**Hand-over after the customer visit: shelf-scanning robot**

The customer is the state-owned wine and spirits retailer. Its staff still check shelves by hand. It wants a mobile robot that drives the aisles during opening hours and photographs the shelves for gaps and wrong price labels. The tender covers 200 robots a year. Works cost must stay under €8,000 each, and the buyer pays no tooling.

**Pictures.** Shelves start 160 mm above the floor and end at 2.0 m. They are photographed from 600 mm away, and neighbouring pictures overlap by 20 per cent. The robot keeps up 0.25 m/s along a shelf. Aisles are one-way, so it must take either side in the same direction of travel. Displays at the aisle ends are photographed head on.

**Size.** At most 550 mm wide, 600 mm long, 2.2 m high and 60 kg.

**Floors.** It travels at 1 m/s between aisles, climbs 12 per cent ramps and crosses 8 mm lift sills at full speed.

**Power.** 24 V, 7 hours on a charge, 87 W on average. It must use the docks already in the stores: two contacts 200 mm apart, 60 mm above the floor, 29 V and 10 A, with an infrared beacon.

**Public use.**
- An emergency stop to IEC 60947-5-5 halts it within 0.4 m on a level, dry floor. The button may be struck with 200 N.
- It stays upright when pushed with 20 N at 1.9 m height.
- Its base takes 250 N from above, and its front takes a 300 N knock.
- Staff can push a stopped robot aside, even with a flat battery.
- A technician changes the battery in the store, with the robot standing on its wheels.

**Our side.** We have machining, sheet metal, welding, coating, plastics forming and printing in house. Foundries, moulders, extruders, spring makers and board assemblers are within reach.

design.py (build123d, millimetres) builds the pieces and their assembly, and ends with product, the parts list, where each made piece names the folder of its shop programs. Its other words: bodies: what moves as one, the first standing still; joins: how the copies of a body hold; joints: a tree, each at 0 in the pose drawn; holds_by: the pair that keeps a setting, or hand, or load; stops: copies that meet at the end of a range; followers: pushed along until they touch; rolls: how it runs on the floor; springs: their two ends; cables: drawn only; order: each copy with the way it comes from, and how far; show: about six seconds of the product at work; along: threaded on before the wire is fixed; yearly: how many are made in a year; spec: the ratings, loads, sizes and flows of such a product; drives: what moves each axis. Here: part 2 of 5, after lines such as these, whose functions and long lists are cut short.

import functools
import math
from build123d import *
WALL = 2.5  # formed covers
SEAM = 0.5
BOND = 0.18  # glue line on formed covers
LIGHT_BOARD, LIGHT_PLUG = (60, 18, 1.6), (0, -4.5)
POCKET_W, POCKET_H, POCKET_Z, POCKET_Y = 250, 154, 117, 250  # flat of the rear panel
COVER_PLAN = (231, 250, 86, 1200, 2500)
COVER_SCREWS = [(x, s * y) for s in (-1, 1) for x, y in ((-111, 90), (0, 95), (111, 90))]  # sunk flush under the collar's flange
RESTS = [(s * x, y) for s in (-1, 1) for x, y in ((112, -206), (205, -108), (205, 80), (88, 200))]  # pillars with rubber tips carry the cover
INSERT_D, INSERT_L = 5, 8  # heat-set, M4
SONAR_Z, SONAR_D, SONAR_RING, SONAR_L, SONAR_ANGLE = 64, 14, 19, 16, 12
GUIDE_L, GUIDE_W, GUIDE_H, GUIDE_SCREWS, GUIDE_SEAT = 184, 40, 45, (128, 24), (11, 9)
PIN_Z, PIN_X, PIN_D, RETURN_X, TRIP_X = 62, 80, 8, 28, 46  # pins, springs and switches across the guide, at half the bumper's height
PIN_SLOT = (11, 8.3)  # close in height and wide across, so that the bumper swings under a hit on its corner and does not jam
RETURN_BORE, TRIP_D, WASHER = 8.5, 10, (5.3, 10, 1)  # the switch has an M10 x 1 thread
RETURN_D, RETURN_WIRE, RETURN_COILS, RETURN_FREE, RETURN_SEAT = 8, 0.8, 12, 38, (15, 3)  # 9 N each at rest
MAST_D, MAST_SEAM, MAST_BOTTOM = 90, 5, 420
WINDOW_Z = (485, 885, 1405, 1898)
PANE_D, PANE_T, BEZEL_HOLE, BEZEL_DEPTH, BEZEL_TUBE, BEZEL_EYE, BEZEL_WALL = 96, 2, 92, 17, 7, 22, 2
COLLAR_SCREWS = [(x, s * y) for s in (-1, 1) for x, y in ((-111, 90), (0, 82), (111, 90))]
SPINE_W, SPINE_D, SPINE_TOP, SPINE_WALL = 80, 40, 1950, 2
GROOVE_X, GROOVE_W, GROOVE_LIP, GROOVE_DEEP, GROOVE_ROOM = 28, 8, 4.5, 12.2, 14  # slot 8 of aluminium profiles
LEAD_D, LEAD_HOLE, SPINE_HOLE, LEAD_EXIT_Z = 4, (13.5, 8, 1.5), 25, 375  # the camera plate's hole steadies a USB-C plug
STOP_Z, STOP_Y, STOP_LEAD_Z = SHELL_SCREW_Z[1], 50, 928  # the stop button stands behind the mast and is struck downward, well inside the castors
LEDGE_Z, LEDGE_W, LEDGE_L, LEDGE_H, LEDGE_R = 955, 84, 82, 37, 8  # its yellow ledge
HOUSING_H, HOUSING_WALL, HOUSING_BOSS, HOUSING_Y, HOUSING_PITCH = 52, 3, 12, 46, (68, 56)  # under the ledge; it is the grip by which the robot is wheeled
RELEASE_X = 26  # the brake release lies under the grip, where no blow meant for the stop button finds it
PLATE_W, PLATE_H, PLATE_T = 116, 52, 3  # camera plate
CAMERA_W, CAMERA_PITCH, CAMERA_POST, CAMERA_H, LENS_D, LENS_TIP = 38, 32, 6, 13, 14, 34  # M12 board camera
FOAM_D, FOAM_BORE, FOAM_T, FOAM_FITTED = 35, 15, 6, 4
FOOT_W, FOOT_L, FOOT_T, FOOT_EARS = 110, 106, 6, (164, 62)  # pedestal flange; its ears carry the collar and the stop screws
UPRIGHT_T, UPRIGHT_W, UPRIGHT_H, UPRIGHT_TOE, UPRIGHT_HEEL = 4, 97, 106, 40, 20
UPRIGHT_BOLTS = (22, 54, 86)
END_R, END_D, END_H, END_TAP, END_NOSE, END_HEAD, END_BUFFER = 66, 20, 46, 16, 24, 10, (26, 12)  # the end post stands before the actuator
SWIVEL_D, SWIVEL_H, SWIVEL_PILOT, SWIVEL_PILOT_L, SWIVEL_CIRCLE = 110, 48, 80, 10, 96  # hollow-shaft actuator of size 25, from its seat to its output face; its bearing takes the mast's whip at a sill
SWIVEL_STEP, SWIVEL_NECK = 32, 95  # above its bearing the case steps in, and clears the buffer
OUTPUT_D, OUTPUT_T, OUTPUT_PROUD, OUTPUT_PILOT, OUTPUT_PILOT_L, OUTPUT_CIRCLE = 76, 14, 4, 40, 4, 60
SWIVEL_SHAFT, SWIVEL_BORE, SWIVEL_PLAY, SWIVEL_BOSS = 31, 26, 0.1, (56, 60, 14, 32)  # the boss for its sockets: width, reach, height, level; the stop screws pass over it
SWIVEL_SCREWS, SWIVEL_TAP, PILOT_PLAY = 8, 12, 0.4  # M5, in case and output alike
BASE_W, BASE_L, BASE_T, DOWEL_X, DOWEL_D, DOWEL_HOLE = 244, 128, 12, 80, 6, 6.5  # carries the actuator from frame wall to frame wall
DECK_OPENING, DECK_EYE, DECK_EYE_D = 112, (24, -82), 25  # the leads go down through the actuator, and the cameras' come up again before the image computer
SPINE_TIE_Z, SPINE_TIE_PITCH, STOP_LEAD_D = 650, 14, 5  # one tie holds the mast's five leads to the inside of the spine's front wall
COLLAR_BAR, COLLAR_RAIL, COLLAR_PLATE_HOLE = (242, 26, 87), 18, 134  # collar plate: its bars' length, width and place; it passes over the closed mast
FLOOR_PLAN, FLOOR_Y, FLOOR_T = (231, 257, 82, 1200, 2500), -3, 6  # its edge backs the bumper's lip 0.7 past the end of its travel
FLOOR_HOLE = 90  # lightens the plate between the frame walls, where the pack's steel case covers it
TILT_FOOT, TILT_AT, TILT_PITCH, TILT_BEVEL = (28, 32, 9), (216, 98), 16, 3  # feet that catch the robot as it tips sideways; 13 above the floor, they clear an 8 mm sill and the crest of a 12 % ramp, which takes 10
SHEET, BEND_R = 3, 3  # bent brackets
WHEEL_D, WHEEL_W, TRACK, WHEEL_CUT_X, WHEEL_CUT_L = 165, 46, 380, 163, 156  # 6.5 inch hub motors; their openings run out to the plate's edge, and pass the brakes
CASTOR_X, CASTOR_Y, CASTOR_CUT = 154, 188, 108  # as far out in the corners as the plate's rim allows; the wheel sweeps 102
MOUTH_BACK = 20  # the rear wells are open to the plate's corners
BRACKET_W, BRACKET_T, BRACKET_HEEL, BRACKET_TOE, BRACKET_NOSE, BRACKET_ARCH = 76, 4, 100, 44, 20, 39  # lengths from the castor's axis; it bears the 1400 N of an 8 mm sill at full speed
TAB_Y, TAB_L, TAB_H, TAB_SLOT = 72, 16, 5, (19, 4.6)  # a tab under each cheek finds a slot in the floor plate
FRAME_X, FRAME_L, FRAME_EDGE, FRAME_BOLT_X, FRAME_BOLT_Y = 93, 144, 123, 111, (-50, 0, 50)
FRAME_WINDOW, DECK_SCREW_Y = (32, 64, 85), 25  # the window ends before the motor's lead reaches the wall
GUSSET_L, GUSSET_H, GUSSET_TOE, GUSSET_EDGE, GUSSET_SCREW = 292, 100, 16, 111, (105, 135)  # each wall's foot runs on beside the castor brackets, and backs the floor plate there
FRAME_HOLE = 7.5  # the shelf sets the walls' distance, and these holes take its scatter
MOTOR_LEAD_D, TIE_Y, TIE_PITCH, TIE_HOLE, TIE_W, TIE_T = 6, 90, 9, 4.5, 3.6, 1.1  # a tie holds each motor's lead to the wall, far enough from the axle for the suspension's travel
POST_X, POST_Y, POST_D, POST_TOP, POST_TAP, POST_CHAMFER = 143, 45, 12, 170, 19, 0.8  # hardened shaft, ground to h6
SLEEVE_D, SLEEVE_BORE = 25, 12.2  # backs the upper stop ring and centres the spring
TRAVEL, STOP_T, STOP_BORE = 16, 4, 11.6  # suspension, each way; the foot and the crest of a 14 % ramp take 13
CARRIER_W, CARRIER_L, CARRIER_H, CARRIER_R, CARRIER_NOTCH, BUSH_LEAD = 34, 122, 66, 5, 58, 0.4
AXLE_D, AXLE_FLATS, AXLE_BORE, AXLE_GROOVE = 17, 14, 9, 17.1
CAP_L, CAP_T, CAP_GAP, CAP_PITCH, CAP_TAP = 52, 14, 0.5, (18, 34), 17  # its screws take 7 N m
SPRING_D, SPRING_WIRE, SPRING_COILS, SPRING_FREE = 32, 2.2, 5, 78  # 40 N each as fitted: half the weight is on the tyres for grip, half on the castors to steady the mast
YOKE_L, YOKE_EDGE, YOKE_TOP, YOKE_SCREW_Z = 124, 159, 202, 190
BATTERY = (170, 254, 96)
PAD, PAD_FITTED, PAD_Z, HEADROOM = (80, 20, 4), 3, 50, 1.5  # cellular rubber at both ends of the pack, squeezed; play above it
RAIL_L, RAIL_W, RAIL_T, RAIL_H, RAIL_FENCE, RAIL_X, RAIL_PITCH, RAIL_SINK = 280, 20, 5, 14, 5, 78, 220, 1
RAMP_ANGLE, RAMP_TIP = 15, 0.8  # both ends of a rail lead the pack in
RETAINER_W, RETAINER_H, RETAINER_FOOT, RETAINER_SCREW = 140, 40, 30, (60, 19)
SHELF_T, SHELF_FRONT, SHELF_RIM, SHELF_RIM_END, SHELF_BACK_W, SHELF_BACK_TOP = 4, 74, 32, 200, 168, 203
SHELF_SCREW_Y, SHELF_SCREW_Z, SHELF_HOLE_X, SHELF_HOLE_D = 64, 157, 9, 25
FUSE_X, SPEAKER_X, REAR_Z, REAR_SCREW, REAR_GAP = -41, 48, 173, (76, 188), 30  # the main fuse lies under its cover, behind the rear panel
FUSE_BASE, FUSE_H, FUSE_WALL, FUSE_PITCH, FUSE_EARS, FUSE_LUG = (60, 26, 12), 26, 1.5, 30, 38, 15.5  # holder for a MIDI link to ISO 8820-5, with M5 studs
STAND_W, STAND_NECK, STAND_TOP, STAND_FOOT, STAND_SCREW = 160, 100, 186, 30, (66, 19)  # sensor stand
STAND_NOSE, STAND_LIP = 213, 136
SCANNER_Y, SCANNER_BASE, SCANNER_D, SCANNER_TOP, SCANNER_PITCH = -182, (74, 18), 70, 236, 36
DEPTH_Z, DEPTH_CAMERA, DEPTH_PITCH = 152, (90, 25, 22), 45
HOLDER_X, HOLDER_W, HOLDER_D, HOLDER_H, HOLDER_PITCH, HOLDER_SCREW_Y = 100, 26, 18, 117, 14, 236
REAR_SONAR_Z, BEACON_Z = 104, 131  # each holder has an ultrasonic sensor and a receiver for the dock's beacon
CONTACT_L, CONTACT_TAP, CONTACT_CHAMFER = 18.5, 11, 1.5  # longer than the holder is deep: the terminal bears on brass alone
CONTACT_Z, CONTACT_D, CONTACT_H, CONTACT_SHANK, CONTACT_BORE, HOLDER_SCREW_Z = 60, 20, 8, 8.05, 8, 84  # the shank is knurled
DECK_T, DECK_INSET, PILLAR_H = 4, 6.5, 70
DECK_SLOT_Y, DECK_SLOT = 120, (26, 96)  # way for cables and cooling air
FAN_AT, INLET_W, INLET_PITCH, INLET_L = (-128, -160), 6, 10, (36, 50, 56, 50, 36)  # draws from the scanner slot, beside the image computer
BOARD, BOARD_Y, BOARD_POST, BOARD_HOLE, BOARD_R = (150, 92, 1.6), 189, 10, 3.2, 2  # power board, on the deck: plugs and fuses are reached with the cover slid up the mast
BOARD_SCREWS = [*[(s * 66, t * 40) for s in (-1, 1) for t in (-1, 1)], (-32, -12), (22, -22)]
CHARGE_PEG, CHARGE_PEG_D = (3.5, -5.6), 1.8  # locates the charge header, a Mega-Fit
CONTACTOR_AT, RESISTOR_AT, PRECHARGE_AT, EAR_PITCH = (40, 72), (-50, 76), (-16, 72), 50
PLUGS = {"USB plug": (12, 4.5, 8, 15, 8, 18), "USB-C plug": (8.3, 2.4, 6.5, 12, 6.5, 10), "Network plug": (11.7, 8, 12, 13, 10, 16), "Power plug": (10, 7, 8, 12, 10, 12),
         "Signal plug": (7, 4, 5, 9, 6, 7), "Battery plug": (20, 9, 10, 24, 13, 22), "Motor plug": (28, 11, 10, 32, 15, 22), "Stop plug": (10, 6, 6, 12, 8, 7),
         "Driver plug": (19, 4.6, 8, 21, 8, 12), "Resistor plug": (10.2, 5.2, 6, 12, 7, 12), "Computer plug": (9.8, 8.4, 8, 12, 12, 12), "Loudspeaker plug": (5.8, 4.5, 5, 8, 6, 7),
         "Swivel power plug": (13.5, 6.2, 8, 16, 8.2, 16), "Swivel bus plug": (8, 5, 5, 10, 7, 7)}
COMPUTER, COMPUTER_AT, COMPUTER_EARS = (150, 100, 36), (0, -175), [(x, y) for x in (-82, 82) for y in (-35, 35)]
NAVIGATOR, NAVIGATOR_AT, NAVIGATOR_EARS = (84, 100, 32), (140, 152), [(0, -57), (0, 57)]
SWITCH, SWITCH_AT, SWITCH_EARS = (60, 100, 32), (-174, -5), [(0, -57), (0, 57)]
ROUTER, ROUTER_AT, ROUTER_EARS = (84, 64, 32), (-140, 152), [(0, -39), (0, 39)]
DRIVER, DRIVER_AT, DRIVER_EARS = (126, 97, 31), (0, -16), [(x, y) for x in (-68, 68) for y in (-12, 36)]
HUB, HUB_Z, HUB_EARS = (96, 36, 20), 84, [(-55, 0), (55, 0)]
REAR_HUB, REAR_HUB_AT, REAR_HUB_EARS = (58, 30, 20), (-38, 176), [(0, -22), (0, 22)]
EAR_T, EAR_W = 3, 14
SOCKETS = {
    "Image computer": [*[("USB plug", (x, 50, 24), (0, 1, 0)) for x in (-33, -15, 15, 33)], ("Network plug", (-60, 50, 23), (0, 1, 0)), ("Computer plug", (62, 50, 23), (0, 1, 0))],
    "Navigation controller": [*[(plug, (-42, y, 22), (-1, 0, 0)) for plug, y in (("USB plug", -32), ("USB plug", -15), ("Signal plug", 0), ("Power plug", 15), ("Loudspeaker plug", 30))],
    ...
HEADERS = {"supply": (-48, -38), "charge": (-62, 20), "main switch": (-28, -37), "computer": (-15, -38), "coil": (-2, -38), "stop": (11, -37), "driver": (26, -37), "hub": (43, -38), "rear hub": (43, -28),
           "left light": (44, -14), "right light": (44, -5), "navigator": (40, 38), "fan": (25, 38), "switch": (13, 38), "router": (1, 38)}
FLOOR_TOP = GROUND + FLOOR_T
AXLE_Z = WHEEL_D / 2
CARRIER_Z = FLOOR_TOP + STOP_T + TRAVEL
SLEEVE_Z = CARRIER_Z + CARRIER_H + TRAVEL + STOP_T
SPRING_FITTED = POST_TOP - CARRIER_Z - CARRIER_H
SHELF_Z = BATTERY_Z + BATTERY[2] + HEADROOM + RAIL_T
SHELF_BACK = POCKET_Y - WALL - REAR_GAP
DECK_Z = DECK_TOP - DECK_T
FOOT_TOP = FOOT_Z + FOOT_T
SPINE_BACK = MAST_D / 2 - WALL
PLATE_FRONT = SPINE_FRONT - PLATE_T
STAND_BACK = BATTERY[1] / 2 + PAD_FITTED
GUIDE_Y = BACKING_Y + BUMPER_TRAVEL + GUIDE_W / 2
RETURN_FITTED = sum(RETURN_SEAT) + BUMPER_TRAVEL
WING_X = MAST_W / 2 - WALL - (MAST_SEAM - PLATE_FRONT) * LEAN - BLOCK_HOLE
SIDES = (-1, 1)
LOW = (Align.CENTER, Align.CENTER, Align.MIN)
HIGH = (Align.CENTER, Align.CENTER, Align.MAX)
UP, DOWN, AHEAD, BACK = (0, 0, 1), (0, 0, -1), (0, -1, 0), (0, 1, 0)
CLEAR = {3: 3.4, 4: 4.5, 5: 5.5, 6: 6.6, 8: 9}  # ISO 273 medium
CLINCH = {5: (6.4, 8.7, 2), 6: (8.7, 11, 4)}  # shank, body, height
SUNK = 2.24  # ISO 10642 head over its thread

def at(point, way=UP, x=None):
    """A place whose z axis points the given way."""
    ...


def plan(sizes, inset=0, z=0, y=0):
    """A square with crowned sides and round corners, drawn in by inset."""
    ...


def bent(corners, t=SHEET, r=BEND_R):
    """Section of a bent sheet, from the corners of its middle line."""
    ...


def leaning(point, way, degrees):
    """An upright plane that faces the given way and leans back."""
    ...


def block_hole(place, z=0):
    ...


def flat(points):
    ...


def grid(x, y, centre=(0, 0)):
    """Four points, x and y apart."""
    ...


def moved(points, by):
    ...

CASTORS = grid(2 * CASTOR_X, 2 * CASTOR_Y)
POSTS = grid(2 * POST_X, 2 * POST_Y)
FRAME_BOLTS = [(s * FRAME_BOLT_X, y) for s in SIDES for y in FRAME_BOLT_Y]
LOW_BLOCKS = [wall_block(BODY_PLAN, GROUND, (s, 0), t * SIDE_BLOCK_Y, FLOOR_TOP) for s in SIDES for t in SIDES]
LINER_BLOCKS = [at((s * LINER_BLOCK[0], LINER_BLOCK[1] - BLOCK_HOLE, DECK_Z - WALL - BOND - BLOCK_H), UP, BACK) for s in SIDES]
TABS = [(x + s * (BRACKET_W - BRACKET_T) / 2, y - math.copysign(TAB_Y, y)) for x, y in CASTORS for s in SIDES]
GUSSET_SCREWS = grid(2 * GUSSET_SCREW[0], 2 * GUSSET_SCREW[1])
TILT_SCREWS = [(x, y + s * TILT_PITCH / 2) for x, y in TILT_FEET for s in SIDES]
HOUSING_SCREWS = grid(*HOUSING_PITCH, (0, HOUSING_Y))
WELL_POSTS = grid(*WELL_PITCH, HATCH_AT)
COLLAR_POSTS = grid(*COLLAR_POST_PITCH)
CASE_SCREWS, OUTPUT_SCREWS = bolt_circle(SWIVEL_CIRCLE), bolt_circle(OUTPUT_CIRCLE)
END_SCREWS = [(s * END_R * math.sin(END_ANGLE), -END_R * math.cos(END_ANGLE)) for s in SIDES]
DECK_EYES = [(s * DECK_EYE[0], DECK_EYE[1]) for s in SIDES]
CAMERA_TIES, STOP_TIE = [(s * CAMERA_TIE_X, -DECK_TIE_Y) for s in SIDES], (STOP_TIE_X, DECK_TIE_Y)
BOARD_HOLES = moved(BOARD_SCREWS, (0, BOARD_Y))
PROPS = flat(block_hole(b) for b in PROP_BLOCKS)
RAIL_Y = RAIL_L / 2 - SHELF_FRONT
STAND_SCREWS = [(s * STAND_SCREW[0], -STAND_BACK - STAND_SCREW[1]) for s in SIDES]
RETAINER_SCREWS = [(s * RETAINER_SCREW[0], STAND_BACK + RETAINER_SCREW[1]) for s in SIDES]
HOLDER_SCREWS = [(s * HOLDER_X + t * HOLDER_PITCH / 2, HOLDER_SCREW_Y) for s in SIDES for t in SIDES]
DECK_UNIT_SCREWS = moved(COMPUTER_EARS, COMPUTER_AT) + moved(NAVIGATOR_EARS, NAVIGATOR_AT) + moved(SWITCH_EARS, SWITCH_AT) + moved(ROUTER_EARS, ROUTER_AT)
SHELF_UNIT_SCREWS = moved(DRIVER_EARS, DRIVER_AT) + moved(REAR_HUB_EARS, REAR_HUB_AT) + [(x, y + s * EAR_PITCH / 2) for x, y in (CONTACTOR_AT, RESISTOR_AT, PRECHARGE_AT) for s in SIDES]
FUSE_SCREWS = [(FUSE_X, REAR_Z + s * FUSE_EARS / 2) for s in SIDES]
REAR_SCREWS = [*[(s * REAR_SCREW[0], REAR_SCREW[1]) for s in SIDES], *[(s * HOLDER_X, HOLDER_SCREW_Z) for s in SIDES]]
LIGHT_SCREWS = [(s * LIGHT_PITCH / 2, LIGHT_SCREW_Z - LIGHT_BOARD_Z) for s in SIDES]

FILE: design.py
# Chassis

def make_floor_plate():
    with BuildPart() as plate:
        with BuildSketch():
            add(plan(FLOOR_PLAN, y=FLOOR_Y))
            Circle(FLOOR_HOLE / 2, mode=Mode.SUBTRACT)
            with GridLocations(2 * FLOOR_PLAN[0], 0, 2, 1):
                RectangleRounded(2 * (FLOOR_PLAN[0] - WHEEL_CUT_X), WHEEL_CUT_L, 12, mode=Mode.SUBTRACT)
            with Locations(*CASTORS):
                Circle(CASTOR_CUT / 2, mode=Mode.SUBTRACT)
            with Locations(*[(s * (CASTOR_X - MOUTH_BACK + CASTOR_CUT / 2), CASTOR_Y - MOUTH_BACK + CASTOR_CUT / 2) for s in SIDES]):
                Rectangle(CASTOR_CUT, CASTOR_CUT, mode=Mode.SUBTRACT)
            with Locations(*TABS):
                SlotOverall(*TAB_SLOT, rotation=90, mode=Mode.SUBTRACT)
        extrude(amount=FLOOR_T)
        with Locations(*STAND_SCREWS, *RETAINER_SCREWS, *grid(*GUIDE_SCREWS, (0, GUIDE_Y))):
            Hole(5 / 2)
        with Locations(*grid(2 * RAIL_X, RAIL_PITCH, (0, RAIL_Y)), *PROPS, *TILT_SCREWS):
            Hole(4 / 2)
        with Locations(*HOLDER_SCREWS):
            Hole(CLEAR[4] / 2)
        with Locations(*flat(block_hole(b) for b in LOW_BLOCKS), *GUSSET_SCREWS):
            Hole(CLEAR[5] / 2)
        with Locations(*POSTS):
            Hole(CLEAR[6] / 2)  # the posts find their pitch in the carrier before they are tightened
        with Locations(*FRAME_BOLTS):
            Hole(FRAME_HOLE / 2)
    return plate.part


def make_tilt_foot():
    """Hangs from the floor plate, at z = 0; its ends are bevelled, and its outer edge is left sharp for reach."""
    with BuildPart() as foot:
        Box(*TILT_FOOT, align=HIGH)
        chamfer(foot.edges().filter_by(Axis.X).group_by(Axis.Z)[0], TILT_BEVEL)
        with Locations(*[at((0, s * TILT_PITCH / 2, -TILT_FOOT[2]), DOWN) for s in SIDES]):
            CounterSinkHole(CLEAR[4] / 2, SUNK * 2, counter_sink_angle=90)
    return foot.part


def make_castor_bracket():
    """A channel about the castor's axis. Its cheeks stand on the floor plate toward -y, and arch over the wheel's sweep."""
    side, tall = (BRACKET_W - BRACKET_T) / 2, CASTOR_H - FLOOR_TOP + BRACKET_T
    top = tall - BRACKET_T / 2
    with BuildPart() as bracket:
        extrude(Plane.XZ.offset(BRACKET_HEEL) * bent([(-side, -TAB_H), (-side, top), (side, top), (side, -TAB_H)], BRACKET_T, BRACKET_T), BRACKET_HEEL + BRACKET_NOSE, dir=BACK)
        with BuildSketch(Plane.YZ) as cheek:
            Polygon((-BRACKET_HEEL, 0), (-BRACKET_TOE, 0), (-BRACKET_TOE, BRACKET_ARCH), (BRACKET_NOSE, BRACKET_ARCH), (BRACKET_NOSE, tall), (-BRACKET_HEEL, tall), align=None)
            fillet(cheek.vertices().sort_by_distance((-BRACKET_TOE, BRACKET_ARCH))[0], BRACKET_ARCH - 2)
            with Locations((-TAB_Y, 0)):
                Rectangle(TAB_L, 2 * TAB_H)
        extrude(amount=BRACKET_W / 2, both=True, mode=Mode.INTERSECT)
        with BuildSketch(Plane.XY.offset(tall)):  # the web runs on over the castor's plate
            RectangleRounded(BRACKET_W - 4 * BRACKET_T, CASTOR_PL + 2, 5)
        extrude(amount=-BRACKET_T)
        with GridLocations(CASTOR_HX, CASTOR_HY, 2, 2):
            Hole(5 / 2)
    return bracket.part


def make_frame_wall():
    """A channel from the floor plate to the deck, its inner face at x = 0."""
    edge, tall = FRAME_EDGE - FRAME_X, DECK_Z - FLOOR_TOP
    with BuildPart() as wall:
        extrude(Plane.XZ * bent([(edge, SHEET / 2), (SHEET / 2, SHEET / 2), (SHEET / 2, tall - SHEET / 2), (edge, tall - SHEET / 2)]), GUSSET_L / 2, both=True)
        with BuildSketch(Plane.YZ) as face:
            Polygon(*[(s * y, z) for s in SIDES for y, z in ((GUSSET_L / 2, 0), (GUSSET_L / 2, GUSSET_TOE), (FRAME_L / 2, GUSSET_H), (FRAME_L / 2, tall))[::s]], align=None)
            fillet([v for v in face.vertices() if 0 < v.Y < tall - 1], 10)
        extrude(amount=edge, mode=Mode.INTERSECT)
        with BuildSketch():
            with Locations(*[(edge, s * GUSSET_L / 2) for s in SIDES]):
                RectangleRounded(2 * (FRAME_EDGE - GUSSET_EDGE), GUSSET_L - FRAME_L, 4)
        extrude(amount=SHEET, mode=Mode.SUBTRACT)
        fillet(wall.edges().filter_by(Axis.Z).group_by(Axis.X)[-1], 5)
        with Locations(*[(FRAME_BOLT_X - FRAME_X, y) for y in FRAME_BOLT_Y]):
            Hole(CLINCH[6][0] / 2)
        with Locations(*[(GUSSET_SCREW[0] - FRAME_X, s * GUSSET_SCREW[1]) for s in SIDES]):
            Hole(4 / 2)
        with Locations(*[(FRAME_BOLT_X - FRAME_X, s * DECK_SCREW_Y, tall) for s in SIDES]):
            Hole(3 / 2, SHEET)
        with BuildSketch(Plane.YZ):
            with Locations((0, FRAME_WINDOW[2] - FLOOR_TOP)):
                RectangleRounded(*FRAME_WINDOW[:2], 15)
            with Locations(*[(s * SHELF_SCREW_Y, SHELF_SCREW_Z - FLOOR_TOP) for s in SIDES]):
                Circle(CLEAR[5] / 2)
            with Locations(*[(s * POST_Y, YOKE_SCREW_Z - FLOOR_TOP) for s in SIDES]):
                Circle(CLINCH[5][0] / 2)
            with Locations(*grid(2 * TIE_Y, TIE_PITCH, (0, AXLE_Z - FLOOR_TOP))):
                Circle(TIE_HOLE / 2)
        extrude(amount=SHEET, mode=Mode.SUBTRACT)
    return wall.part


def make_spring_yoke():
    """Ties the posts' heads to the frame wall, and takes the springs."""
    back = FRAME_X + SHEET
    with BuildPart() as yoke:
        extrude(Plane.XZ * bent([(SHEET / 2, YOKE_TOP - POST_TOP), (SHEET / 2, SHEET / 2), (YOKE_EDGE - back, SHEET / 2)]), YOKE_L / 2, both=True)
        fillet([*yoke.edges().filter_by(Axis.Z).group_by(Axis.X)[-1], *yoke.edges().filter_by(Axis.X).group_by(Axis.Z)[-1]], 5)
        with Locations(*[(POST_X - back, s * POST_Y) for s in SIDES]):
            Hole(7 / 2)
        with Locations(*[at((0, s * POST_Y, YOKE_SCREW_Z - POST_TOP), (1, 0, 0)) for s in SIDES]):
            Hole(CLEAR[6] / 2)
    return yoke.part


def make_guide_post():
    tall = POST_TOP - FLOOR_TOP
    with BuildPart() as post:
        Cylinder(POST_D / 2, tall, align=LOW)
        chamfer(post.edges().filter_by(GeomType.CIRCLE), POST_CHAMFER)
        with Locations(at((0, 0, 0), DOWN), at((0, 0, tall))):
            Hole(6 / 2, POST_TAP)
    return post.part


def make_stop_sleeve():
    return ring(SLEEVE_BORE, SLEEVE_D, POST_TOP - SLEEVE_Z)


def make_stop_ring():
    with BuildPart() as ring:
        Cylinder(SLEEVE_D / 2, STOP_T, align=LOW)
        Hole(STOP_BORE / 2)
    return ring.part


def make_wheel_carrier():
    """About the axle, which runs along x in a groove."""
    low = CARRIER_Z - AXLE_Z
    with BuildPart() as carrier:
        with BuildSketch(Plane.XY.offset(low)):
            RectangleRounded(CARRIER_W, CARRIER_L, CARRIER_R)
        extrude(amount=CARRIER_H)
        with Locations((0, 0, AXLE_FLATS / 2 - CAP_GAP)):
            Box(CARRIER_W, CARRIER_NOTCH, CARRIER_H, align=LOW, mode=Mode.SUBTRACT)
            with GridLocations(*CAP_PITCH, 2, 2):
                Hole(6 / 2, CAP_TAP)
        with Locations((0, 0, -AXLE_FLATS / 2)):
            Box(CARRIER_W, AXLE_GROOVE, CARRIER_H, align=LOW, mode=Mode.SUBTRACT)
        with GridLocations(0, 2 * POST_Y, 1, 2):
            Hole(BUSH_OD / 2)  # H7
        chamfer([e for e in carrier.edges().filter_by(GeomType.CIRCLE) if abs(e.radius - BUSH_OD / 2) < 0.01], BUSH_LEAD)
    return carrier.part


def make_axle_cap():
    with BuildPart() as cap:
        with BuildSketch():
            RectangleRounded(CARRIER_W, CAP_L, CARRIER_R)
        extrude(amount=CAP_T)
        with GridLocations(*CAP_PITCH, 2, 2):
            Hole(CLEAR[6] / 2)
    return cap.part


def coil(outer, wire, length):
    with BuildPart() as spring:
        Cylinder(outer / 2, length, align=LOW)
        Hole(outer / 2 - wire)
    return spring.part


def make_suspension_spring():
    return coil(SPRING_D, SPRING_WIRE, SPRING_FITTED)


def make_bumper_spring():
    return coil(RETURN_D, RETURN_WIRE, RETURN_FITTED)


RAIL_SECTION = [(-7, 0), (RAIL_W - 7, 0), (RAIL_W - 7, RAIL_H), (RAIL_W - 7 - RAIL_FENCE, RAIL_H), (RAIL_W - 7 - RAIL_FENCE, RAIL_T), (-7, RAIL_T)]
RAMP = [(RAIL_L / 2 - (RAIL_T - RAMP_TIP) / math.tan(math.radians(RAMP_ANGLE)), RAIL_T), (RAIL_L / 2, RAMP_TIP)]


def make_battery_rail():
    """About its line of screws, the fence toward +x."""
    with BuildPart() as rail:
        with BuildSketch(Plane.XZ):
            Polygon(*RAIL_SECTION, align=None)
        extrude(amount=RAIL_L / 2, both=True)
        with BuildSketch(Plane.YZ.offset(RAIL_SECTION[3][0])):
            for s in SIDES:
                Polygon(*[(s * y, z) for y, z in (*RAMP, (RAIL_L / 2, RAIL_T))[::s]], align=None)
        extrude(amount=-RAIL_W, mode=Mode.SUBTRACT)
        with Locations(*[(0, s * RAIL_PITCH / 2, RAIL_T) for s in SIDES]):
            CounterSinkHole(CLEAR[4] / 2, SUNK * 2 + RAIL_SINK, counter_sink_angle=90)
    return rail.part


def make_battery_retainer():
    with BuildPart() as angle:
        extrude(Plane.YZ * bent([(SHEET / 2, RETAINER_H), (SHEET / 2, SHEET / 2), (RETAINER_FOOT, SHEET / 2)]), RETAINER_W / 2, both=True)
        fillet([*angle.edges().filter_by(Axis.Z).group_by(Axis.Y)[-1], *angle.edges().filter_by(Axis.Y).group_by(Axis.Z)[-1]], 5)
        with Locations(*[(s * RETAINER_SCREW[0], RETAINER_SCREW[1]) for s in SIDES]):
            Hole(CLEAR[6] / 2)
    return angle.part


def make_electronics_shelf():
    """A tray between the frame walls; its back carries the main fuse and the loudspeaker."""
    side, mid = FRAME_X - SHELF_T / 2, SHELF_T / 2
    with BuildPart() as shelf:
        extrude(Plane.XZ.offset(SHELF_FRONT) * bent([(-side, SHELF_RIM), (-side, mid), (side, mid), (side, SHELF_RIM)], SHELF_T, SHELF_T), SHELF_FRONT + SHELF_RIM_END, dir=BACK)
        extrude(Plane.YZ * bent([(SHELF_RIM_END, mid), (SHELF_BACK - mid, mid), (SHELF_BACK - mid, SHELF_BACK_TOP - SHELF_Z)], SHELF_T, SHELF_T), SHELF_BACK_W / 2, both=True)
        fillet([e for e in shelf.edges().filter_by(Axis.X) if e.center().Z > SHELF_RIM - 1 and e.length < 2 * SHELF_T], 5)
        fillet(shelf.edges().filter_by(Axis.Y).group_by(Axis.Z)[-1], 3)
        with Locations(*SHELF_UNIT_SCREWS, *grid(2 * RAIL_X, RAIL_PITCH, (0, RAIL_Y))):
            Hole(4 / 2)
        with Locations(*RETAINER_SCREWS):
            Hole(10 / 2)  # for the driver
        with Locations(*[at((0, s * SHELF_SCREW_Y, SHELF_SCREW_Z - SHELF_Z), (1, 0, 0)) for s in SIDES]):
            Hole(CLINCH[5][0] / 2)
        with BuildSketch(Plane.XZ.offset(-SHELF_BACK)):
            with Locations((0, -SHELF_Z)):
                with Locations((SHELF_HOLE_X, REAR_Z)):
                    Circle(SHELF_HOLE_D / 2)
                with Locations((SPEAKER_X, REAR_Z)):
                    Circle(SPEAKER_CUT / 2)
                with Locations(*FUSE_SCREWS, *REAR_SCREWS[:2]):
                    Circle(4 / 2)
                with Locations(*grid(SPEAKER_PITCH, SPEAKER_PITCH, (SPEAKER_X, REAR_Z))):
                    Circle(3 / 2)
        extrude(amount=SHELF_T, mode=Mode.SUBTRACT)
    return shelf.part


def make_sensor_stand():
    """Its back, at y = 0, stops the battery; the scanner stands on top and the depth camera hangs on the lip."""
    mid, top, nose = SHEET / 2, STAND_TOP - FLOOR_TOP, STAND_BACK - STAND_NOSE
    with BuildPart() as stand:
        extrude(Plane.YZ * bent([(-STAND_FOOT, mid), (-mid, mid), (-mid, top - mid), (nose + mid, top - mid), (nose + mid, STAND_LIP - FLOOR_TOP)]), STAND_W / 2, both=True)
        with BuildSketch(Plane.XZ):
            Polygon(*[(s * x, z) for s in SIDES for x, z in ((STAND_W / 2, 0), (STAND_W / 2, 70), (STAND_NECK / 2, 100), (STAND_NECK / 2, top))[::s]], align=None)
        extrude(amount=-nose, dir=AHEAD, mode=Mode.INTERSECT)
        fillet([e for e in stand.edges().filter_by(Axis.Z) if abs(e.center().Y + STAND_FOOT) < 0.1], 5)
        fillet([e for e in stand.edges().filter_by(Axis.Y) if abs(e.center().Z - STAND_LIP + FLOOR_TOP) < 0.1], 5)
        with Locations(*[(s * STAND_SCREW[0], -STAND_SCREW[1]) for s in SIDES]):
            Hole(CLEAR[6] / 2)
        with Locations(*[(x, y, top) for x, y in grid(SCANNER_PITCH, SCANNER_PITCH, (0, STAND_BACK + SCANNER_Y))]):
            Hole(CLEAR[3] / 2, SHEET)
        with Locations(*[at((s * DEPTH_PITCH / 2, nose, DEPTH_Z - FLOOR_TOP), AHEAD) for s in SIDES]):
            Hole(CLEAR[3] / 2, SHEET)
        with Locations(*[at((s * DEPTH_PITCH / 2, 0, DEPTH_Z - FLOOR_TOP), BACK) for s in SIDES]):
            Hole(10 / 2, SHEET)  # for the driver
        with Locations(*[at((x, 0, HUB_Z - FLOOR_TOP), BACK) for x, _ in HUB_EARS]):
            Hole(3 / 2, SHEET)
    return stand.part


GUIDE_FACE = leaning((0, -GUIDE_W / 2, PIN_Z - FLOOR_TOP), AHEAD, 0)


def pin_slots():
    with BuildSketch(GUIDE_FACE) as slots:
        with GridLocations(2 * PIN_X, 0, 2, 1):
            SlotOverall(*PIN_SLOT)
    return slots.sketch


def make_bumper_guide():
    with BuildPart() as guide:
        Box(GUIDE_L, GUIDE_W, GUIDE_H, align=LOW)
        extrude(pin_slots(), -GUIDE_W, mode=Mode.SUBTRACT)
        with Locations(GUIDE_FACE):
            with GridLocations(2 * RETURN_X, 0, 2, 1):
                Hole(RETURN_BORE / 2, RETURN_SEAT[0])
            with GridLocations(2 * TRIP_X, 0, 2, 1):
                Hole(TRIP_D / 2)
        with Locations(*[(x, y, GUIDE_H) for x, y in grid(*GUIDE_SCREWS)]):
            CounterBoreHole(CLEAR[5] / 2, GUIDE_SEAT[0] / 2, GUIDE_H - GUIDE_SEAT[1])
    return guide.part


def make_contact_holder():
    """Its face, at y = 0, lies against the rear panel."""
    with BuildPart() as holder:
        Box(HOLDER_W, HOLDER_D, HOLDER_H, align=(Align.CENTER, Align.MAX, Align.MIN))
        with Locations(at((0, 0, CONTACT_Z - FLOOR_TOP), BACK)):
            Hole(CONTACT_BORE / 2)
        with Locations(*[at((0, 0, z - FLOOR_TOP), BACK) for z in (REAR_SONAR_Z, BEACON_Z)]):
            Hole(SONAR_D / 2)
        with Locations(at((0, 0, HOLDER_SCREW_Z - FLOOR_TOP), BACK)):
            Hole(INSERT_D / 2)
        with Locations(*[at((s * HOLDER_PITCH / 2, HOLDER_SCREW_Y - POCKET_Y + WALL, 0), DOWN) for s in SIDES]):
            Hole(INSERT_D / 2, INSERT_L + 4)
    return holder.part

def make_charging_contact():
    with BuildPart() as contact:
        Cylinder(CONTACT_D / 2, CONTACT_H, align=LOW)
        chamfer(contact.edges().sort_by(Axis.Z)[-1], CONTACT_CHAMFER)
        Cylinder(CONTACT_SHANK / 2, CONTACT_L, align=HIGH)
        chamfer(contact.edges().sort_by(Axis.Z)[0], 0.5)
        with Locations(at((0, 0, -CONTACT_L), DOWN)):
            Hole(4 / 2, CONTACT_TAP)
    return contact.part


def make_main_deck():
    with BuildPart() as deck:
        with BuildSketch():
            add(plan(COVER_PLAN, DECK_INSET))
            with Locations((0, DECK_SLOT_Y)):
                SlotOverall(*DECK_SLOT[::-1], mode=Mode.SUBTRACT)
            for k, length in enumerate(INLET_L, -2):
                with Locations((FAN_AT[0] + k * INLET_PITCH, FAN_AT[1])):
                    SlotOverall(length, INLET_W, rotation=90, mode=Mode.SUBTRACT)
            Circle(DECK_OPENING / 2, mode=Mode.SUBTRACT)
            with Locations(*DECK_EYES):
                Circle(DECK_EYE_D / 2, mode=Mode.SUBTRACT)
            with Locations(*CAMERA_TIES, STOP_TIE):
                with GridLocations(TIE_PITCH, 0, 2, 1):
                    Circle(TIE_HOLE / 2, mode=Mode.SUBTRACT)
        extrude(amount=DECK_T)
        with Locations(*FRAME_BOLTS):
            Hole(FRAME_HOLE / 2)
        with Locations(*COVER_SCREWS, *RESTS, *WELL_POSTS, *DECK_UNIT_SCREWS, *grid(FAN_P, FAN_P, FAN_AT)):
            Hole(4 / 2)
        with Locations(*BOARD_HOLES):
            Hole(3 / 2)
        with Locations(*flat(block_hole(b) for b in LINER_BLOCKS), *PROPS):
            Hole(CLEAR[5] / 2)
        with Locations(*[(x, y, DECK_T) for x, y in grid(2 * FRAME_BOLT_X, 2 * DECK_SCREW_Y)]):
            CounterSinkHole(CLEAR[3] / 2, SUNK * 1.5, counter_sink_angle=90)
        with GridLocations(2 * DOWEL_X, 0, 2, 1):
            Hole(DOWEL_D / 2)  # drilled, for grooved pins to ISO 8746
    return deck.part


def make_swivel_base():
    """Takes the actuator's pilot, and its screws from below."""
    with BuildPart() as base:
        with BuildSketch() as outline:
            RectangleRounded(BASE_W, BASE_L, 10)
            with Locations((0, -END_R)):
                Circle(END_NOSE / 2)
            fillet(outline.vertices().filter_by_position(Axis.X, -END_NOSE, END_NOSE).group_by(Axis.Y)[-1], BASE_T / 2)
            Circle((SWIVEL_PILOT + PILOT_PLAY) / 2, mode=Mode.SUBTRACT)
        extrude(amount=BASE_T)
        with Locations(*CASE_SCREWS):
            Hole(CLEAR[5] / 2)
        with GridLocations(2 * DOWEL_X, 0, 2, 1):
            Hole(DOWEL_HOLE / 2)
        with Locations(*FRAME_BOLTS):
            Hole(FRAME_HOLE / 2)
        with Locations(at((0, -END_R, 0), DOWN)):
            CounterSinkHole(CLEAR[8] / 2, SUNK * 4, counter_sink_angle=90)
    return base.part


def make_swivel_end_post():
    with BuildPart() as post:
        Cylinder(END_D / 2, END_H, align=LOW)
        Cylinder(8 / 2, END_TAP, align=LOW, mode=Mode.SUBTRACT)
    return post.part


def make_pedestal_flange():
    """Sits on the pilot of the actuator's output; the spine stands over its sunk screws."""
    with BuildPart() as flange:
        with BuildSketch() as outline:
            Rectangle(FOOT_W, FOOT_L)
            Rectangle(*FOOT_EARS)
            fillet(outline.vertices(), FOOT_T)
            Circle((OUTPUT_PILOT + PILOT_PLAY) / 2, mode=Mode.SUBTRACT)
        extrude(amount=FOOT_T)
        with Locations(*[(x, y, FOOT_T) for x, y in OUTPUT_SCREWS]):
            CounterSinkHole(CLEAR[5] / 2, SUNK * 2.5, counter_sink_angle=90)
        with Locations(*COLLAR_POSTS):
            Hole(4 / 2)
        with Locations(*END_SCREWS):
            Hole(6 / 2)
    return flange.part


def make_collar_plate():
    """Turns with the pedestal just above the top cover; each of its two bars takes three of the collar's screws."""
    length, width, y = COLLAR_BAR
    with BuildPart() as plate:
        with BuildSketch() as outline:
            with GridLocations(0, 2 * y, 1, 2):
                Rectangle(length, width)
            with GridLocations(COLLAR_PLATE_HOLE + COLLAR_RAIL, 0, 2, 1):
                Rectangle(COLLAR_RAIL, 2 * y)
            fillet(outline.vertices(), 10)
        extrude(amount=PLATE_T)
        with Locations(*COLLAR_POSTS):
            Hole(CLEAR[5] / 2)
        with Locations(*COLLAR_SCREWS):
            Hole(4 / 2)
    return plate.part


def make_pedestal_upright():
    """A channel whose web, inside at y = 0, backs the spine; its wings are the gussets."""
    x, y, toe = (UPRIGHT_W - UPRIGHT_T) / 2, UPRIGHT_T / 2, -SPINE_BACK - UPRIGHT_TOE
    with BuildPart() as upright:
        extrude(bent([(-x, toe), (-x, y), (x, y), (x, toe)], UPRIGHT_T, UPRIGHT_T), UPRIGHT_H, dir=UP)
        with BuildSketch(Plane.YZ):
            Polygon((toe, UPRIGHT_HEEL), (-SPINE_D + 8, UPRIGHT_H), (toe, UPRIGHT_H), align=None)
        extrude(amount=UPRIGHT_W, both=True, mode=Mode.SUBTRACT)
        with Locations(*[at((s * GROOVE_X, 0, z), BACK) for z in UPRIGHT_BOLTS for s in SIDES]):
            Hole(CLEAR[8] / 2)
    return upright.part


def spine_section():
    """Outline and voids of the profile: two grooves in front, two behind, and a way for the leads between them."""
    y, mouth, room = SPINE_D / 2, GROOVE_W / 2, GROOVE_ROOM / 2
    groove = [(mouth, y), (mouth, y - GROOVE_LIP), (room, y - GROOVE_LIP), (room, y - GROOVE_DEEP + 2), (room - 2, y - GROOVE_DEEP)]
    groove += [(-u, v) for u, v in groove[::-1]]
    back = [(SPINE_W / 2, y - 1), (SPINE_W / 2 - 1, y), *moved(groove, (GROOVE_X, 0)), *moved(groove, (-GROOVE_X, 0)), (1 - SPINE_W / 2, y), (-SPINE_W / 2, y - 1)]
    inner, outer = GROOVE_X - room, SPINE_W / 2 - SPINE_WALL

    def void(x0, x1, half):
        side = [(x1 - 1, -half), (x1, 1 - half), (x1, half - 1), (x1 - 1, half)]
        return side + [(x0 + x1 - u, -v) for u, v in side]
    slim = y - GROOVE_DEEP - SPINE_WALL
    return back + [(-u, -v) for u, v in back], [void(SPINE_WALL - inner, inner - SPINE_WALL, y - SPINE_WALL), void(inner, outer, slim), void(-outer, -inner, slim)]


def make_mast_spine():
    outline, voids = spine_section()
    with BuildPart() as spine:
        with BuildSketch():
            Polygon(*outline, align=None)
            for void in voids:
                Polygon(*void, align=None, mode=Mode.SUBTRACT)
        extrude(amount=SPINE_TOP - FOOT_TOP)
        with Locations(*[at((0, -SPINE_D / 2, z - FOOT_TOP), AHEAD) for z in (LEAD_EXIT_Z, *WINDOW_Z)], at((0, SPINE_D / 2, STOP_LEAD_Z - FOOT_TOP), BACK)):
            Hole(SPINE_HOLE / 2, SPINE_WALL + 1)
        with Locations(*[at((s * SPINE_TIE_PITCH / 2, -SPINE_D / 2, SPINE_TIE_Z - FOOT_TOP), AHEAD) for s in SIDES]):
            Hole(TIE_HOLE / 2, SPINE_WALL + 1)
    return spine.part


def make_camera_plate():
    """Lies on the spine, z toward the window; its wings hold the front shell."""
    with BuildPart() as plate:
        with BuildSketch():
            RectangleRounded(PLATE_W, PLATE_H, 6)
            with GridLocations(2 * WING_X, 0, 2, 1):
                SlotOverall(9, CLEAR[5], rotation=90, mode=Mode.SUBTRACT)
            RectangleRounded(*LEAD_HOLE, mode=Mode.SUBTRACT)
        extrude(amount=PLATE_T)
        with GridLocations(2 * GROOVE_X, 0, 2, 1):
            Hole(CLEAR[5] / 2)
        with Locations(*[at((x, y, 0), DOWN) for x, y in grid(CAMERA_PITCH, CAMERA_PITCH)]):
            CounterSinkHole(CLEAR[3] / 2, SUNK * 1.5, counter_sink_angle=90)
    return plate.part


def make_stop_plate():
    """The stop button's yellow ledge; its leg, at y = 0, is screwed through the rear shell to the spine."""
    mid = PLATE_T / 2
    with BuildPart() as plate:
        extrude(Plane.YZ * bent([(mid, LEDGE_H), (mid, mid), (LEDGE_L, mid)], PLATE_T), LEDGE_W / 2, both=True)
        fillet([*plate.edges().filter_by(Axis.Z).group_by(Axis.Y)[-1], *plate.edges().filter_by(Axis.Y).group_by(Axis.Z)[-1]], LEDGE_R)
        with Locations((0, STOP_Y)):
            Hole(22.4 / 2)  # IEC 60947-5-1 panel hole
        with Locations(*HOUSING_SCREWS):
            Hole(CLEAR[4] / 2)
        with Locations(*[at((s * GROOVE_X, 0, STOP_Z - LEDGE_Z), BACK) for s in SIDES]):
            Hole(CLEAR[5] / 2)
    return plate.part


def make_stop_housing():
    """Hangs under the ledge and hides the contacts; the mast closes its front, at y = 0."""
    with BuildPart() as housing:
        with BuildSketch():
            RectangleRounded(LEDGE_W, 2 * LEDGE_L, LEDGE_R)
        extrude(amount=-HOUSING_H)
        chamfer(housing.edges().group_by(Axis.Z)[0], HOUSING_WALL / 2)
        with BuildSketch():
            RectangleRounded(LEDGE_W - 2 * HOUSING_WALL, 2 * (LEDGE_L - HOUSING_WALL), LEDGE_R - HOUSING_WALL)
            with Locations(*HOUSING_SCREWS):
                Circle(HOUSING_BOSS / 2, mode=Mode.SUBTRACT)
        extrude(amount=HOUSING_WALL - HOUSING_H, mode=Mode.SUBTRACT)
        split(bisect_by=Plane.XZ.offset(-SEAM), keep=Keep.BOTTOM)
        with Locations(*HOUSING_SCREWS):
            Hole(INSERT_D / 2, INSERT_L + 4)
        with Locations((RELEASE_X, HOUSING_Y)):
            Hole(RELEASE_D / 2 + 0.2)
    return housing.part


def make_power_board():
    with BuildPart() as board:
        with BuildSketch():
            RectangleRounded(*BOARD[:2], BOARD_R)
        extrude(amount=BOARD[2])
        with Locations(*BOARD_SCREWS):
            Hole(BOARD_HOLE / 2)
        with Locations(*moved([CHARGE_PEG], HEADERS["charge"])):
            Hole(CHARGE_PEG_D / 2)
    return board.part


def make_light_board():
    with BuildPart() as board:
        with BuildSketch():
            RectangleRounded(*LIGHT_BOARD[:2], BOARD_R)
        extrude(amount=LIGHT_BOARD[2])
        with Locations(*LIGHT_SCREWS):
            Hole(BOARD_HOLE / 2)
    return board.part


# Hub motor, bought as a unit; z runs outward along the axle
MOTOR_TEETH, MOTOR_POLES, STACK, STATOR_D, AIR_GAP = 27, 30, 26, 104, 0.6
YOKE_IN, YOKE_OUT, MAGNET_RING, BACK_IRON, RIM_D = 64, 75, 112, 118, 132
BEARING_D, BEARING_W, BEARING_Z = 35, 10, (-21, 9)  # 6003-2RS
BRAKE_D, BRAKE_DISC, BRAKE_END, BRAKE_CAP = 100, 1.5, 39.5, 1.2  # springs press the brake's lined armature on a disc on the shell; it is drawn open
BRAKE_SCREW = (12, 4, 10)  # head, its height, shank
AXLE_END = POST_X - CARRIER_W / 2 - TRACK / 2


def make_motor_axle():
    with BuildPart() as axle:
        with Locations((0, 0, AXLE_END)):
            Cylinder(AXLE_D / 2, BRAKE_END - AXLE_END, align=LOW)
        chamfer(axle.edges().filter_by(GeomType.CIRCLE), 0.8)
        with Locations((0, 0, BEARING_Z[0] + BEARING_W)):
            Cylinder(11, BEARING_Z[1] - BEARING_Z[0] - BEARING_W, align=LOW)
        with Locations(*[(0, s * (AXLE_FLATS / 2 + 2), AXLE_END) for s in SIDES]):
            Box(AXLE_D, 4, CARRIER_W, align=LOW, mode=Mode.SUBTRACT)
        Hole(AXLE_BORE / 2)
        with Locations(at((0, 0, -6), (0, 1, 0))):
            Cylinder(3.5, 12, align=LOW, mode=Mode.SUBTRACT)  # the leads leave here for the winding
    return axle.part


def make_motor_stator():
    with BuildPart() as stator:
        with BuildSketch():
            Circle(YOKE_OUT / 2)
            with PolarLocations(STATOR_D / 2 - 9, MOTOR_TEETH):
                Rectangle(15, 4)
            with PolarLocations(STATOR_D / 2 - 1.4, MOTOR_TEETH):
                Rectangle(2.2, 9.6)
            Circle(YOKE_IN / 2, mode=Mode.SUBTRACT)
        extrude(amount=STACK / 2, both=True)
        with BuildSketch():
            Circle(YOKE_IN / 2)
            Circle(11, mode=Mode.SUBTRACT)
            with PolarLocations(19, 6):
                Circle(5, mode=Mode.SUBTRACT)
        extrude(amount=2, both=True)
    return stator.part


def make_motor_winding():
    with BuildPart() as winding:
        for k in range(MOTOR_TEETH):
            way = Vector(1, 0, 0).rotate(Axis.Z, 360 * k / MOTOR_TEETH)
            with BuildSketch(leaning(way * (YOKE_OUT / 2 + 1), way, 0)):
                RectangleRounded(8.4, STACK + 7, 3)
                Rectangle(4, STACK, mode=Mode.SUBTRACT)
        extrude(amount=10)
        with Locations((0, 0, -STACK / 2 - 1)):  # the links from coil to coil
            Cylinder(YOKE_OUT / 2 + 3, 2, align=HIGH)
            Cylinder(YOKE_OUT / 2 - 2, 2, align=HIGH, mode=Mode.SUBTRACT)
    return winding.part


def make_motor_encoder():
    with BuildPart() as encoder:
        with Locations((0, 0, 2)):
            Cylinder(YOKE_IN / 2 - 1, 1.6, align=LOW)
            Hole(24.5)
        with Locations((0, 0, 3.6)):
            with PolarLocations(27.7, 4, 0, 100):  # three Hall sensors and the angle sensor
                Box(4, 5, 1.5, align=LOW)
    return encoder.part


def make_motor_magnets():
    with BuildPart() as ring:
        with BuildSketch():
            Circle(BACK_IRON / 2)
            Circle(MAGNET_RING / 2, mode=Mode.SUBTRACT)
            with PolarLocations(STATOR_D / 2 + AIR_GAP, MOTOR_POLES):
                Rectangle(4, 10, align=(Align.MIN, Align.CENTER))
        extrude(amount=STACK / 2, both=True)
    return ring.part


def make_motor_shell():
    face, seat = WHEEL_W / 2, BEARING_Z[1]
    with BuildPart() as shell:
        with BuildSketch(Plane.XZ):
            Polygon((AXLE_D / 2 + 0.5, face), (AXLE_D / 2 + 0.5, face - 2), (14, face - 2), (14, seat + BEARING_W), (BEARING_D / 2, seat + BEARING_W), (BEARING_D / 2, seat), (22, seat), (22, face - 4),
                    (BACK_IRON / 2, face - 4), (BACK_IRON / 2, 3 - face), (RIM_D / 2, 3 - face), (RIM_D / 2, face - 1), (RIM_D / 2 - 1, face), align=None)
        revolve(axis=Axis.Z)
        with Locations((0, 0, face - 4)):
            with PolarLocations(27, 6):
                Box(12, 3, 5, align=HIGH)
    return shell.part


def make_motor_cover():
    face, seat = -WHEEL_W / 2, BEARING_Z[0]
    with BuildPart() as cover:
        with BuildSketch(Plane.XZ):
            Polygon((AXLE_D / 2 + 0.5, face), (RIM_D / 2, face), (RIM_D / 2, face + 3), (BACK_IRON / 2, face + 3), (BACK_IRON / 2, face + 6), (BACK_IRON / 2 - 3, face + 6), (BACK_IRON / 2 - 3, face + 3),
                    (22, face + 3), (22, seat + BEARING_W), (BEARING_D / 2, seat + BEARING_W), (BEARING_D / 2, seat), (14, seat), (14, seat - 0.5), (AXLE_D / 2 + 0.5, seat - 0.5), align=None)
        revolve(axis=Axis.Z)
        with Locations((0, 0, face + 3)):
            with PolarLocations(27, 6):
                Box(12, 3, 4, align=LOW)
        with Locations((0, 0, face)):
            with PolarLocations((RIM_D + BACK_IRON) / 4, 6):  # heads of its six screws
                Cylinder(3, 1.2, align=HIGH)
                Cylinder(1.2, 1.2, align=HIGH, mode=Mode.SUBTRACT)
    return cover.part


def make_brake_magnet():
    """Coil body and armature, keyed to the axle's outer end."""
    face = WHEEL_W / 2 + BRAKE_DISC + 0.2
    with BuildPart() as brake:
        with BuildSketch(Plane.XZ):
            Polygon((AXLE_D / 2, BRAKE_END), (AXLE_D / 2, face + 3), (22, face + 3), (22, face), (BRAKE_D / 2 - 2, face), (BRAKE_D / 2 - 2, face + 3), (BRAKE_D / 2, face + 3), (BRAKE_D / 2, BRAKE_END), align=None)
        revolve(axis=Axis.Z)
    return brake.part


def make_brake_disc():
    with BuildPart() as disc:
        with Locations((0, 0, WHEEL_W / 2)):
            Cylinder(BRAKE_D / 2, BRAKE_DISC, align=LOW)
        Hole(20)
    return disc.part


def make_brake_cap():
    tall = BRAKE_END + 1 + BRAKE_CAP - WHEEL_W / 2
    with BuildPart() as cap:
        with Locations((0, 0, WHEEL_W / 2)):
            Cylinder(BRAKE_D / 2 + 1 + BRAKE_CAP, tall, align=LOW)
            fillet(cap.edges().sort_by(Axis.Z)[-1], 1.5)
            Cylinder(BRAKE_D / 2 + 1, tall - BRAKE_CAP, align=LOW, mode=Mode.SUBTRACT)
        Hole(BRAKE_SCREW[0] / 2 + 0.3)
    return cap.part


def make_brake_screw():
    """Stands in the axle's end; turned in with a 5 mm key, it draws the armature off the disc."""
    head, tall, shank = BRAKE_SCREW
    with BuildPart() as part:
        with Locations((0, 0, BRAKE_END)):
            Cylinder(head / 2, tall, align=LOW)
            Cylinder(AXLE_BORE / 2, shank, align=HIGH)
        with BuildSketch(Plane.XY.offset(BRAKE_END + tall)):
            RegularPolygon(5 / 2, 6, major_radius=False)
        extrude(amount=-tall, mode=Mode.SUBTRACT)
    return part.part


def make_drive_tyre():
    with BuildPart() as tyre:
        with BuildSketch(Plane.XZ) as section:
            with Locations((RIM_D / 2, 0)):
                Rectangle((WHEEL_D - RIM_D) / 2, WHEEL_W - 2, align=(Align.MIN, Align.CENTER))
            fillet(section.vertices().group_by(Axis.X)[-1], 9)
            with Locations(*[(WHEEL_D / 2, s * 6) for s in SIDES]):
                Rectangle(4, 2, mode=Mode.SUBTRACT)
        revolve(axis=Axis.Z)
    return tyre.part


def ring(bore, outside, width):
    with BuildPart() as part:
        Cylinder(outside / 2, width, align=LOW)
        Hole(bore / 2)
    return part.part


def make_bearing_inner():
    return ring(AXLE_D, 22.8, BEARING_W)


def make_bearing_outer():
    return ring(23.2, BEARING_D, BEARING_W)


# Electrical units, bought

def sockets(unit):
    """The rooms that a unit's plugs go into."""
    with BuildPart() as rooms:
        for plug, point, way in SOCKETS[unit]:
            with Locations(at(point, way)):
                Box(*PLUGS[plug][:3], align=HIGH)
    return rooms.part


def cased(unit, size, ears, screw=4):
    """A case with screw ears and sockets."""
    with BuildPart() as case:
        with BuildSketch():
            RectangleRounded(*size[:2], 4)
        extrude(amount=size[2])
        chamfer(case.edges().group_by(Axis.Z)[-1], 1)
        with BuildSketch():
            for x, y in ears:
                across = abs(x) > size[0] / 2
                with Locations((x - math.copysign(EAR_W / 2, x), y) if across else (x, y - math.copysign(EAR_W / 2, y))):
                    SlotOverall(2 * EAR_W - 2, EAR_W, rotation=0 if across else 90)
            with Locations(*ears):
                Circle(CLEAR[screw] / 2, mode=Mode.SUBTRACT)
        extrude(amount=EAR_T)
        add(sockets(unit), mode=Mode.SUBTRACT)
    return case.part


def make_image_computer():
    with BuildPart() as computer:
        add(cased("Image computer", COMPUTER, COMPUTER_EARS))
        with Locations((0, 0, COMPUTER[2])):
            with GridLocations(0, 8, 1, 12):  # fins, in line with the fan's air
                Box(COMPUTER[0] - 6, 2, 14, align=LOW)
    return computer.part


def make_navigation_controller():
    with BuildPart() as controller:
        add(cased("Navigation controller", NAVIGATOR, NAVIGATOR_EARS))
        with Locations((0, 0, NAVIGATOR[2])):
            with GridLocations(8, 0, 8, 1):
                Box(2, NAVIGATOR[1] - 20, 6, align=LOW)
    return controller.part


def make_network_switch():
    return cased("Network switch", SWITCH, SWITCH_EARS)


def make_wireless_router():
    with BuildPart() as router:
        add(cased("Wireless router", ROUTER, ROUTER_EARS))
        with Locations((-20, 0, ROUTER[2])):
            with GridLocations(0, 40, 1, 2):  # stub aerials
                Cone(5, 4, 30, align=LOW)
    return router.part


DRIVER_POLES = [(-42, 36), (-26, 36)]


def make_servo_driver():
    with BuildPart() as driver:
        add(cased("Servo driver", DRIVER, DRIVER_EARS))
        with Locations((0, -14, DRIVER[2])):
            with GridLocations(8, 0, 14, 1):
                Box(2, 56, 5, align=LOW)
        with Locations(*[(x, y, DRIVER[2]) for x, y in DRIVER_POLES]):  # supply terminals
            Box(13, 13, 6, align=LOW)
    return driver.part


def make_swivel_case():
    width, reach, tall, level = SWIVEL_BOSS
    with BuildPart() as case:
        Cylinder(SWIVEL_D / 2, SWIVEL_STEP, align=LOW)
        Cylinder(SWIVEL_NECK / 2, SWIVEL_H - OUTPUT_PROUD, align=LOW)
        Cylinder(SWIVEL_PILOT / 2, SWIVEL_PILOT_L, align=HIGH)
        chamfer([*case.edges().group_by(Axis.Z)[0], *case.edges().group_by(Axis.Z)[-1]], 1)
        with Locations((0, reach / 2, level)):
            Box(width, reach, tall)
        Hole((SWIVEL_SHAFT + SWIVEL_PLAY) / 2)
        with Locations((0, 0, SWIVEL_H)):
            Hole((OUTPUT_D + SWIVEL_PLAY) / 2, OUTPUT_T + SWIVEL_PLAY)
        with Locations(*[at((x, y, 0), DOWN) for x, y in CASE_SCREWS]):
            Cylinder(5 / 2, SWIVEL_TAP, align=HIGH, mode=Mode.SUBTRACT)
        add(sockets("Swivel actuator case"), mode=Mode.SUBTRACT)
    return case.part


def make_swivel_output():
    """The output flange with its pilot, and the hollow shaft that lines the leads' way."""
    with BuildPart() as output:
        with Locations((0, 0, SWIVEL_H)):
            Cylinder(OUTPUT_D / 2, OUTPUT_T, align=HIGH)
            Cylinder(OUTPUT_PILOT / 2, OUTPUT_PILOT_L, align=LOW)
            Cylinder(SWIVEL_SHAFT / 2, SWIVEL_H + SWIVEL_PILOT_L, align=HIGH)
        Hole(SWIVEL_BORE / 2)
        chamfer([*output.edges().group_by(Axis.Z)[0], *output.edges().group_by(Axis.Z)[-1]], 1)
        with Locations(*[(x, y, SWIVEL_H) for x, y in OUTPUT_SCREWS]):
            Hole(5 / 2, SWIVEL_TAP)
    return output.part


def make_sensor_hub():
    return cased("Sensor hub", HUB, HUB_EARS, 3)


def make_rear_hub():
    return cased("Rear hub", REAR_HUB, REAR_HUB_EARS)


def make_battery():
    with BuildPart() as battery:
        Box(*BATTERY, align=LOW)
        fillet(battery.edges().filter_by(Axis.Z), 8)
        fillet(battery.edges().filter_by(Plane.XY), 2)
        with BuildSketch(Plane((0, BATTERY[1] / 2, 48))):  # pull handle
            RectangleRounded(100, 48, 10)
            RectangleRounded(84, 34, 4, mode=Mode.SUBTRACT)
        extrude(amount=10)
        add(sockets("Battery"), mode=Mode.SUBTRACT)
    return battery.part


def make_battery_pad():
    with BuildPart() as pad:
        with BuildSketch():
            RectangleRounded(*PAD[:2], 3)
        extrude(amount=PAD[2])
    return pad.part


POLE_PITCH, CONTACTOR_D, CONTACTOR_H, RESISTOR_H, POLE_H = 18, 38, 40, 16, 8
PRECHARGE_BODY, PRECHARGE_CAP, PRECHARGE_LEAD_Z = (14, 34, 14), (10, 22, 24), 9


def eared(pitch, width):
    """A foot with a screw at each end."""
    with BuildSketch() as foot:
        SlotOverall(pitch + EAR_W, width, rotation=90)
        with GridLocations(0, pitch, 1, 2):
            Circle(CLEAR[4] / 2, mode=Mode.SUBTRACT)
    return foot.sketch


def pole_stud():
    """An M5 stud with its nut."""
    with BuildPart() as stud:
        with BuildSketch():
            RegularPolygon(4, 6, major_radius=False)
        extrude(amount=4)
        Cylinder(2.5, POLE_H, align=LOW)
    return stud.part


def make_drive_contactor():
    with BuildPart() as contactor:
        extrude(eared(EAR_PITCH, 20), EAR_T)
        Cylinder(CONTACTOR_D / 2, CONTACTOR_H, align=LOW)
        with Locations(*[(0, s * POLE_PITCH / 2, CONTACTOR_H) for s in SIDES]):
            add(pole_stud())
    return contactor.part


def make_main_fuse():
    """The holder's base with its link; the pack's stud is toward -x, and y runs down."""
    length, width, tall = FUSE_BASE
    with BuildPart() as fuse:
        extrude(eared(FUSE_EARS, EAR_W), EAR_T)
        with BuildSketch():
            RectangleRounded(length, width, 3)
        extrude(amount=tall)
        with Locations((0, 0, tall)):
            Box(FUSE_PITCH + 11, 12, 1, align=LOW)
            Box(16, 12, 7, align=LOW)
        with Locations(*[(s * FUSE_PITCH / 2, 0, tall + 1) for s in SIDES]):
            add(pole_stud())
    return fuse.part


def make_main_fuse_cover():
    """Clips on over both studs; each lead fills its mouth."""
    length, width, tall = FUSE_BASE
    with BuildPart() as cover:
        for wall, mode in ((0, Mode.ADD), (FUSE_WALL, Mode.SUBTRACT)):
            with BuildSketch(Plane.XY.offset(tall)):
                RectangleRounded(length - 2 * wall, width - 2 * wall, 3 - wall)
            extrude(amount=FUSE_H - tall - wall, mode=mode)
        for point, way in (((-FUSE_PITCH / 2, 0, tall), BACK), ((0, 0, tall), (1, 0, 0))):
            with BuildSketch(leaning(point, way, 0)):
                SlotCenterToCenter(2 * (FUSE_LUG - tall), 6, rotation=90)
            extrude(amount=length, mode=Mode.SUBTRACT)
    return cover.part


def make_precharge_fuse():
    """A blade fuse in a closed holder with two leads."""
    with BuildPart() as holder:
        extrude(eared(EAR_PITCH, EAR_W - 2), EAR_T)
        for size in (PRECHARGE_BODY, PRECHARGE_CAP):
            with BuildSketch():
                RectangleRounded(*size[:2], 3)
            extrude(amount=size[2])
    return holder.part


def make_brake_resistor():
    with BuildPart() as resistor:
        with BuildSketch():
            RectangleRounded(28, EAR_PITCH + 12, 3)
            with GridLocations(0, EAR_PITCH, 1, 2):
                Circle(CLEAR[4] / 2, mode=Mode.SUBTRACT)
        extrude(amount=EAR_T)
        Box(24, EAR_PITCH - 12, RESISTOR_H, align=LOW)
        with Locations((0, 0, RESISTOR_H)):
            with GridLocations(4, 0, 5, 1):
                Box(2, EAR_PITCH - 12, 3, align=HIGH, mode=Mode.SUBTRACT)
    return resistor.part


def make_laser_scanner():
    base, tall = SCANNER_BASE
    with BuildPart() as scanner:
        with BuildSketch():
            RectangleRounded(base, base, 14)
        extrude(amount=tall)
        Cylinder(SCANNER_D / 2, SCANNER_TOP - STAND_TOP, align=LOW)
        fillet(scanner.edges().group_by(Axis.Z)[-1], 3)
        with Locations(*[at((x, y, 0), DOWN) for x, y in grid(SCANNER_PITCH, SCANNER_PITCH)]):
            Hole(3 / 2, 7)
        add(sockets("Laser scanner"), mode=Mode.SUBTRACT)
    return scanner.part


def make_depth_camera():
    with BuildPart() as camera:
        with BuildSketch():
            RectangleRounded(*DEPTH_CAMERA[:2], 7)
        extrude(amount=DEPTH_CAMERA[2])
        with Locations(*[(x, 0, DEPTH_CAMERA[2]) for x in (-32, -17, 10, 32)]):  # imagers and projector
            Hole(4.5, 1)
        with Locations(*[at((s * DEPTH_PITCH / 2, 0, 0), DOWN) for s in SIDES]):
            Hole(3 / 2, 7)
        add(sockets("Depth camera"), mode=Mode.SUBTRACT)
    return camera.part


SEAL_Z = MAST_D / 2 + BOND + PLATE_FRONT - BEZEL_DEPTH - FOAM_FITTED
LENS_THREAD, LENS_SCREWED, GLASS_D = 12, 4, 11  # S-mount, M12 x 0.5


def make_camera_board():
    with BuildPart() as camera:
        for z in (CAMERA_POST, CAMERA_H - 1.6):  # interface board and sensor board
            with BuildSketch(Plane.XY.offset(z)):
                RectangleRounded(CAMERA_W, CAMERA_W, 2)
            extrude(amount=1.6)
        with GridLocations(CAMERA_PITCH, CAMERA_PITCH, 2, 2):
            Cylinder(2.5, CAMERA_H, align=LOW)
            Hole(3 / 2)
        with Locations((0, 0, CAMERA_POST)):
            Box(9.5, 3.6, CAMERA_POST + 1, align=HIGH)  # upright USB-C receptacle
        add(sockets("Camera board"), mode=Mode.SUBTRACT)
        with Locations((0, 0, SEAL_Z)):
            Cylinder(13, SEAL_Z - CAMERA_H, align=HIGH)  # lens holder
            Hole(LENS_THREAD / 2, SEAL_Z - CAMERA_H)
    return camera.part
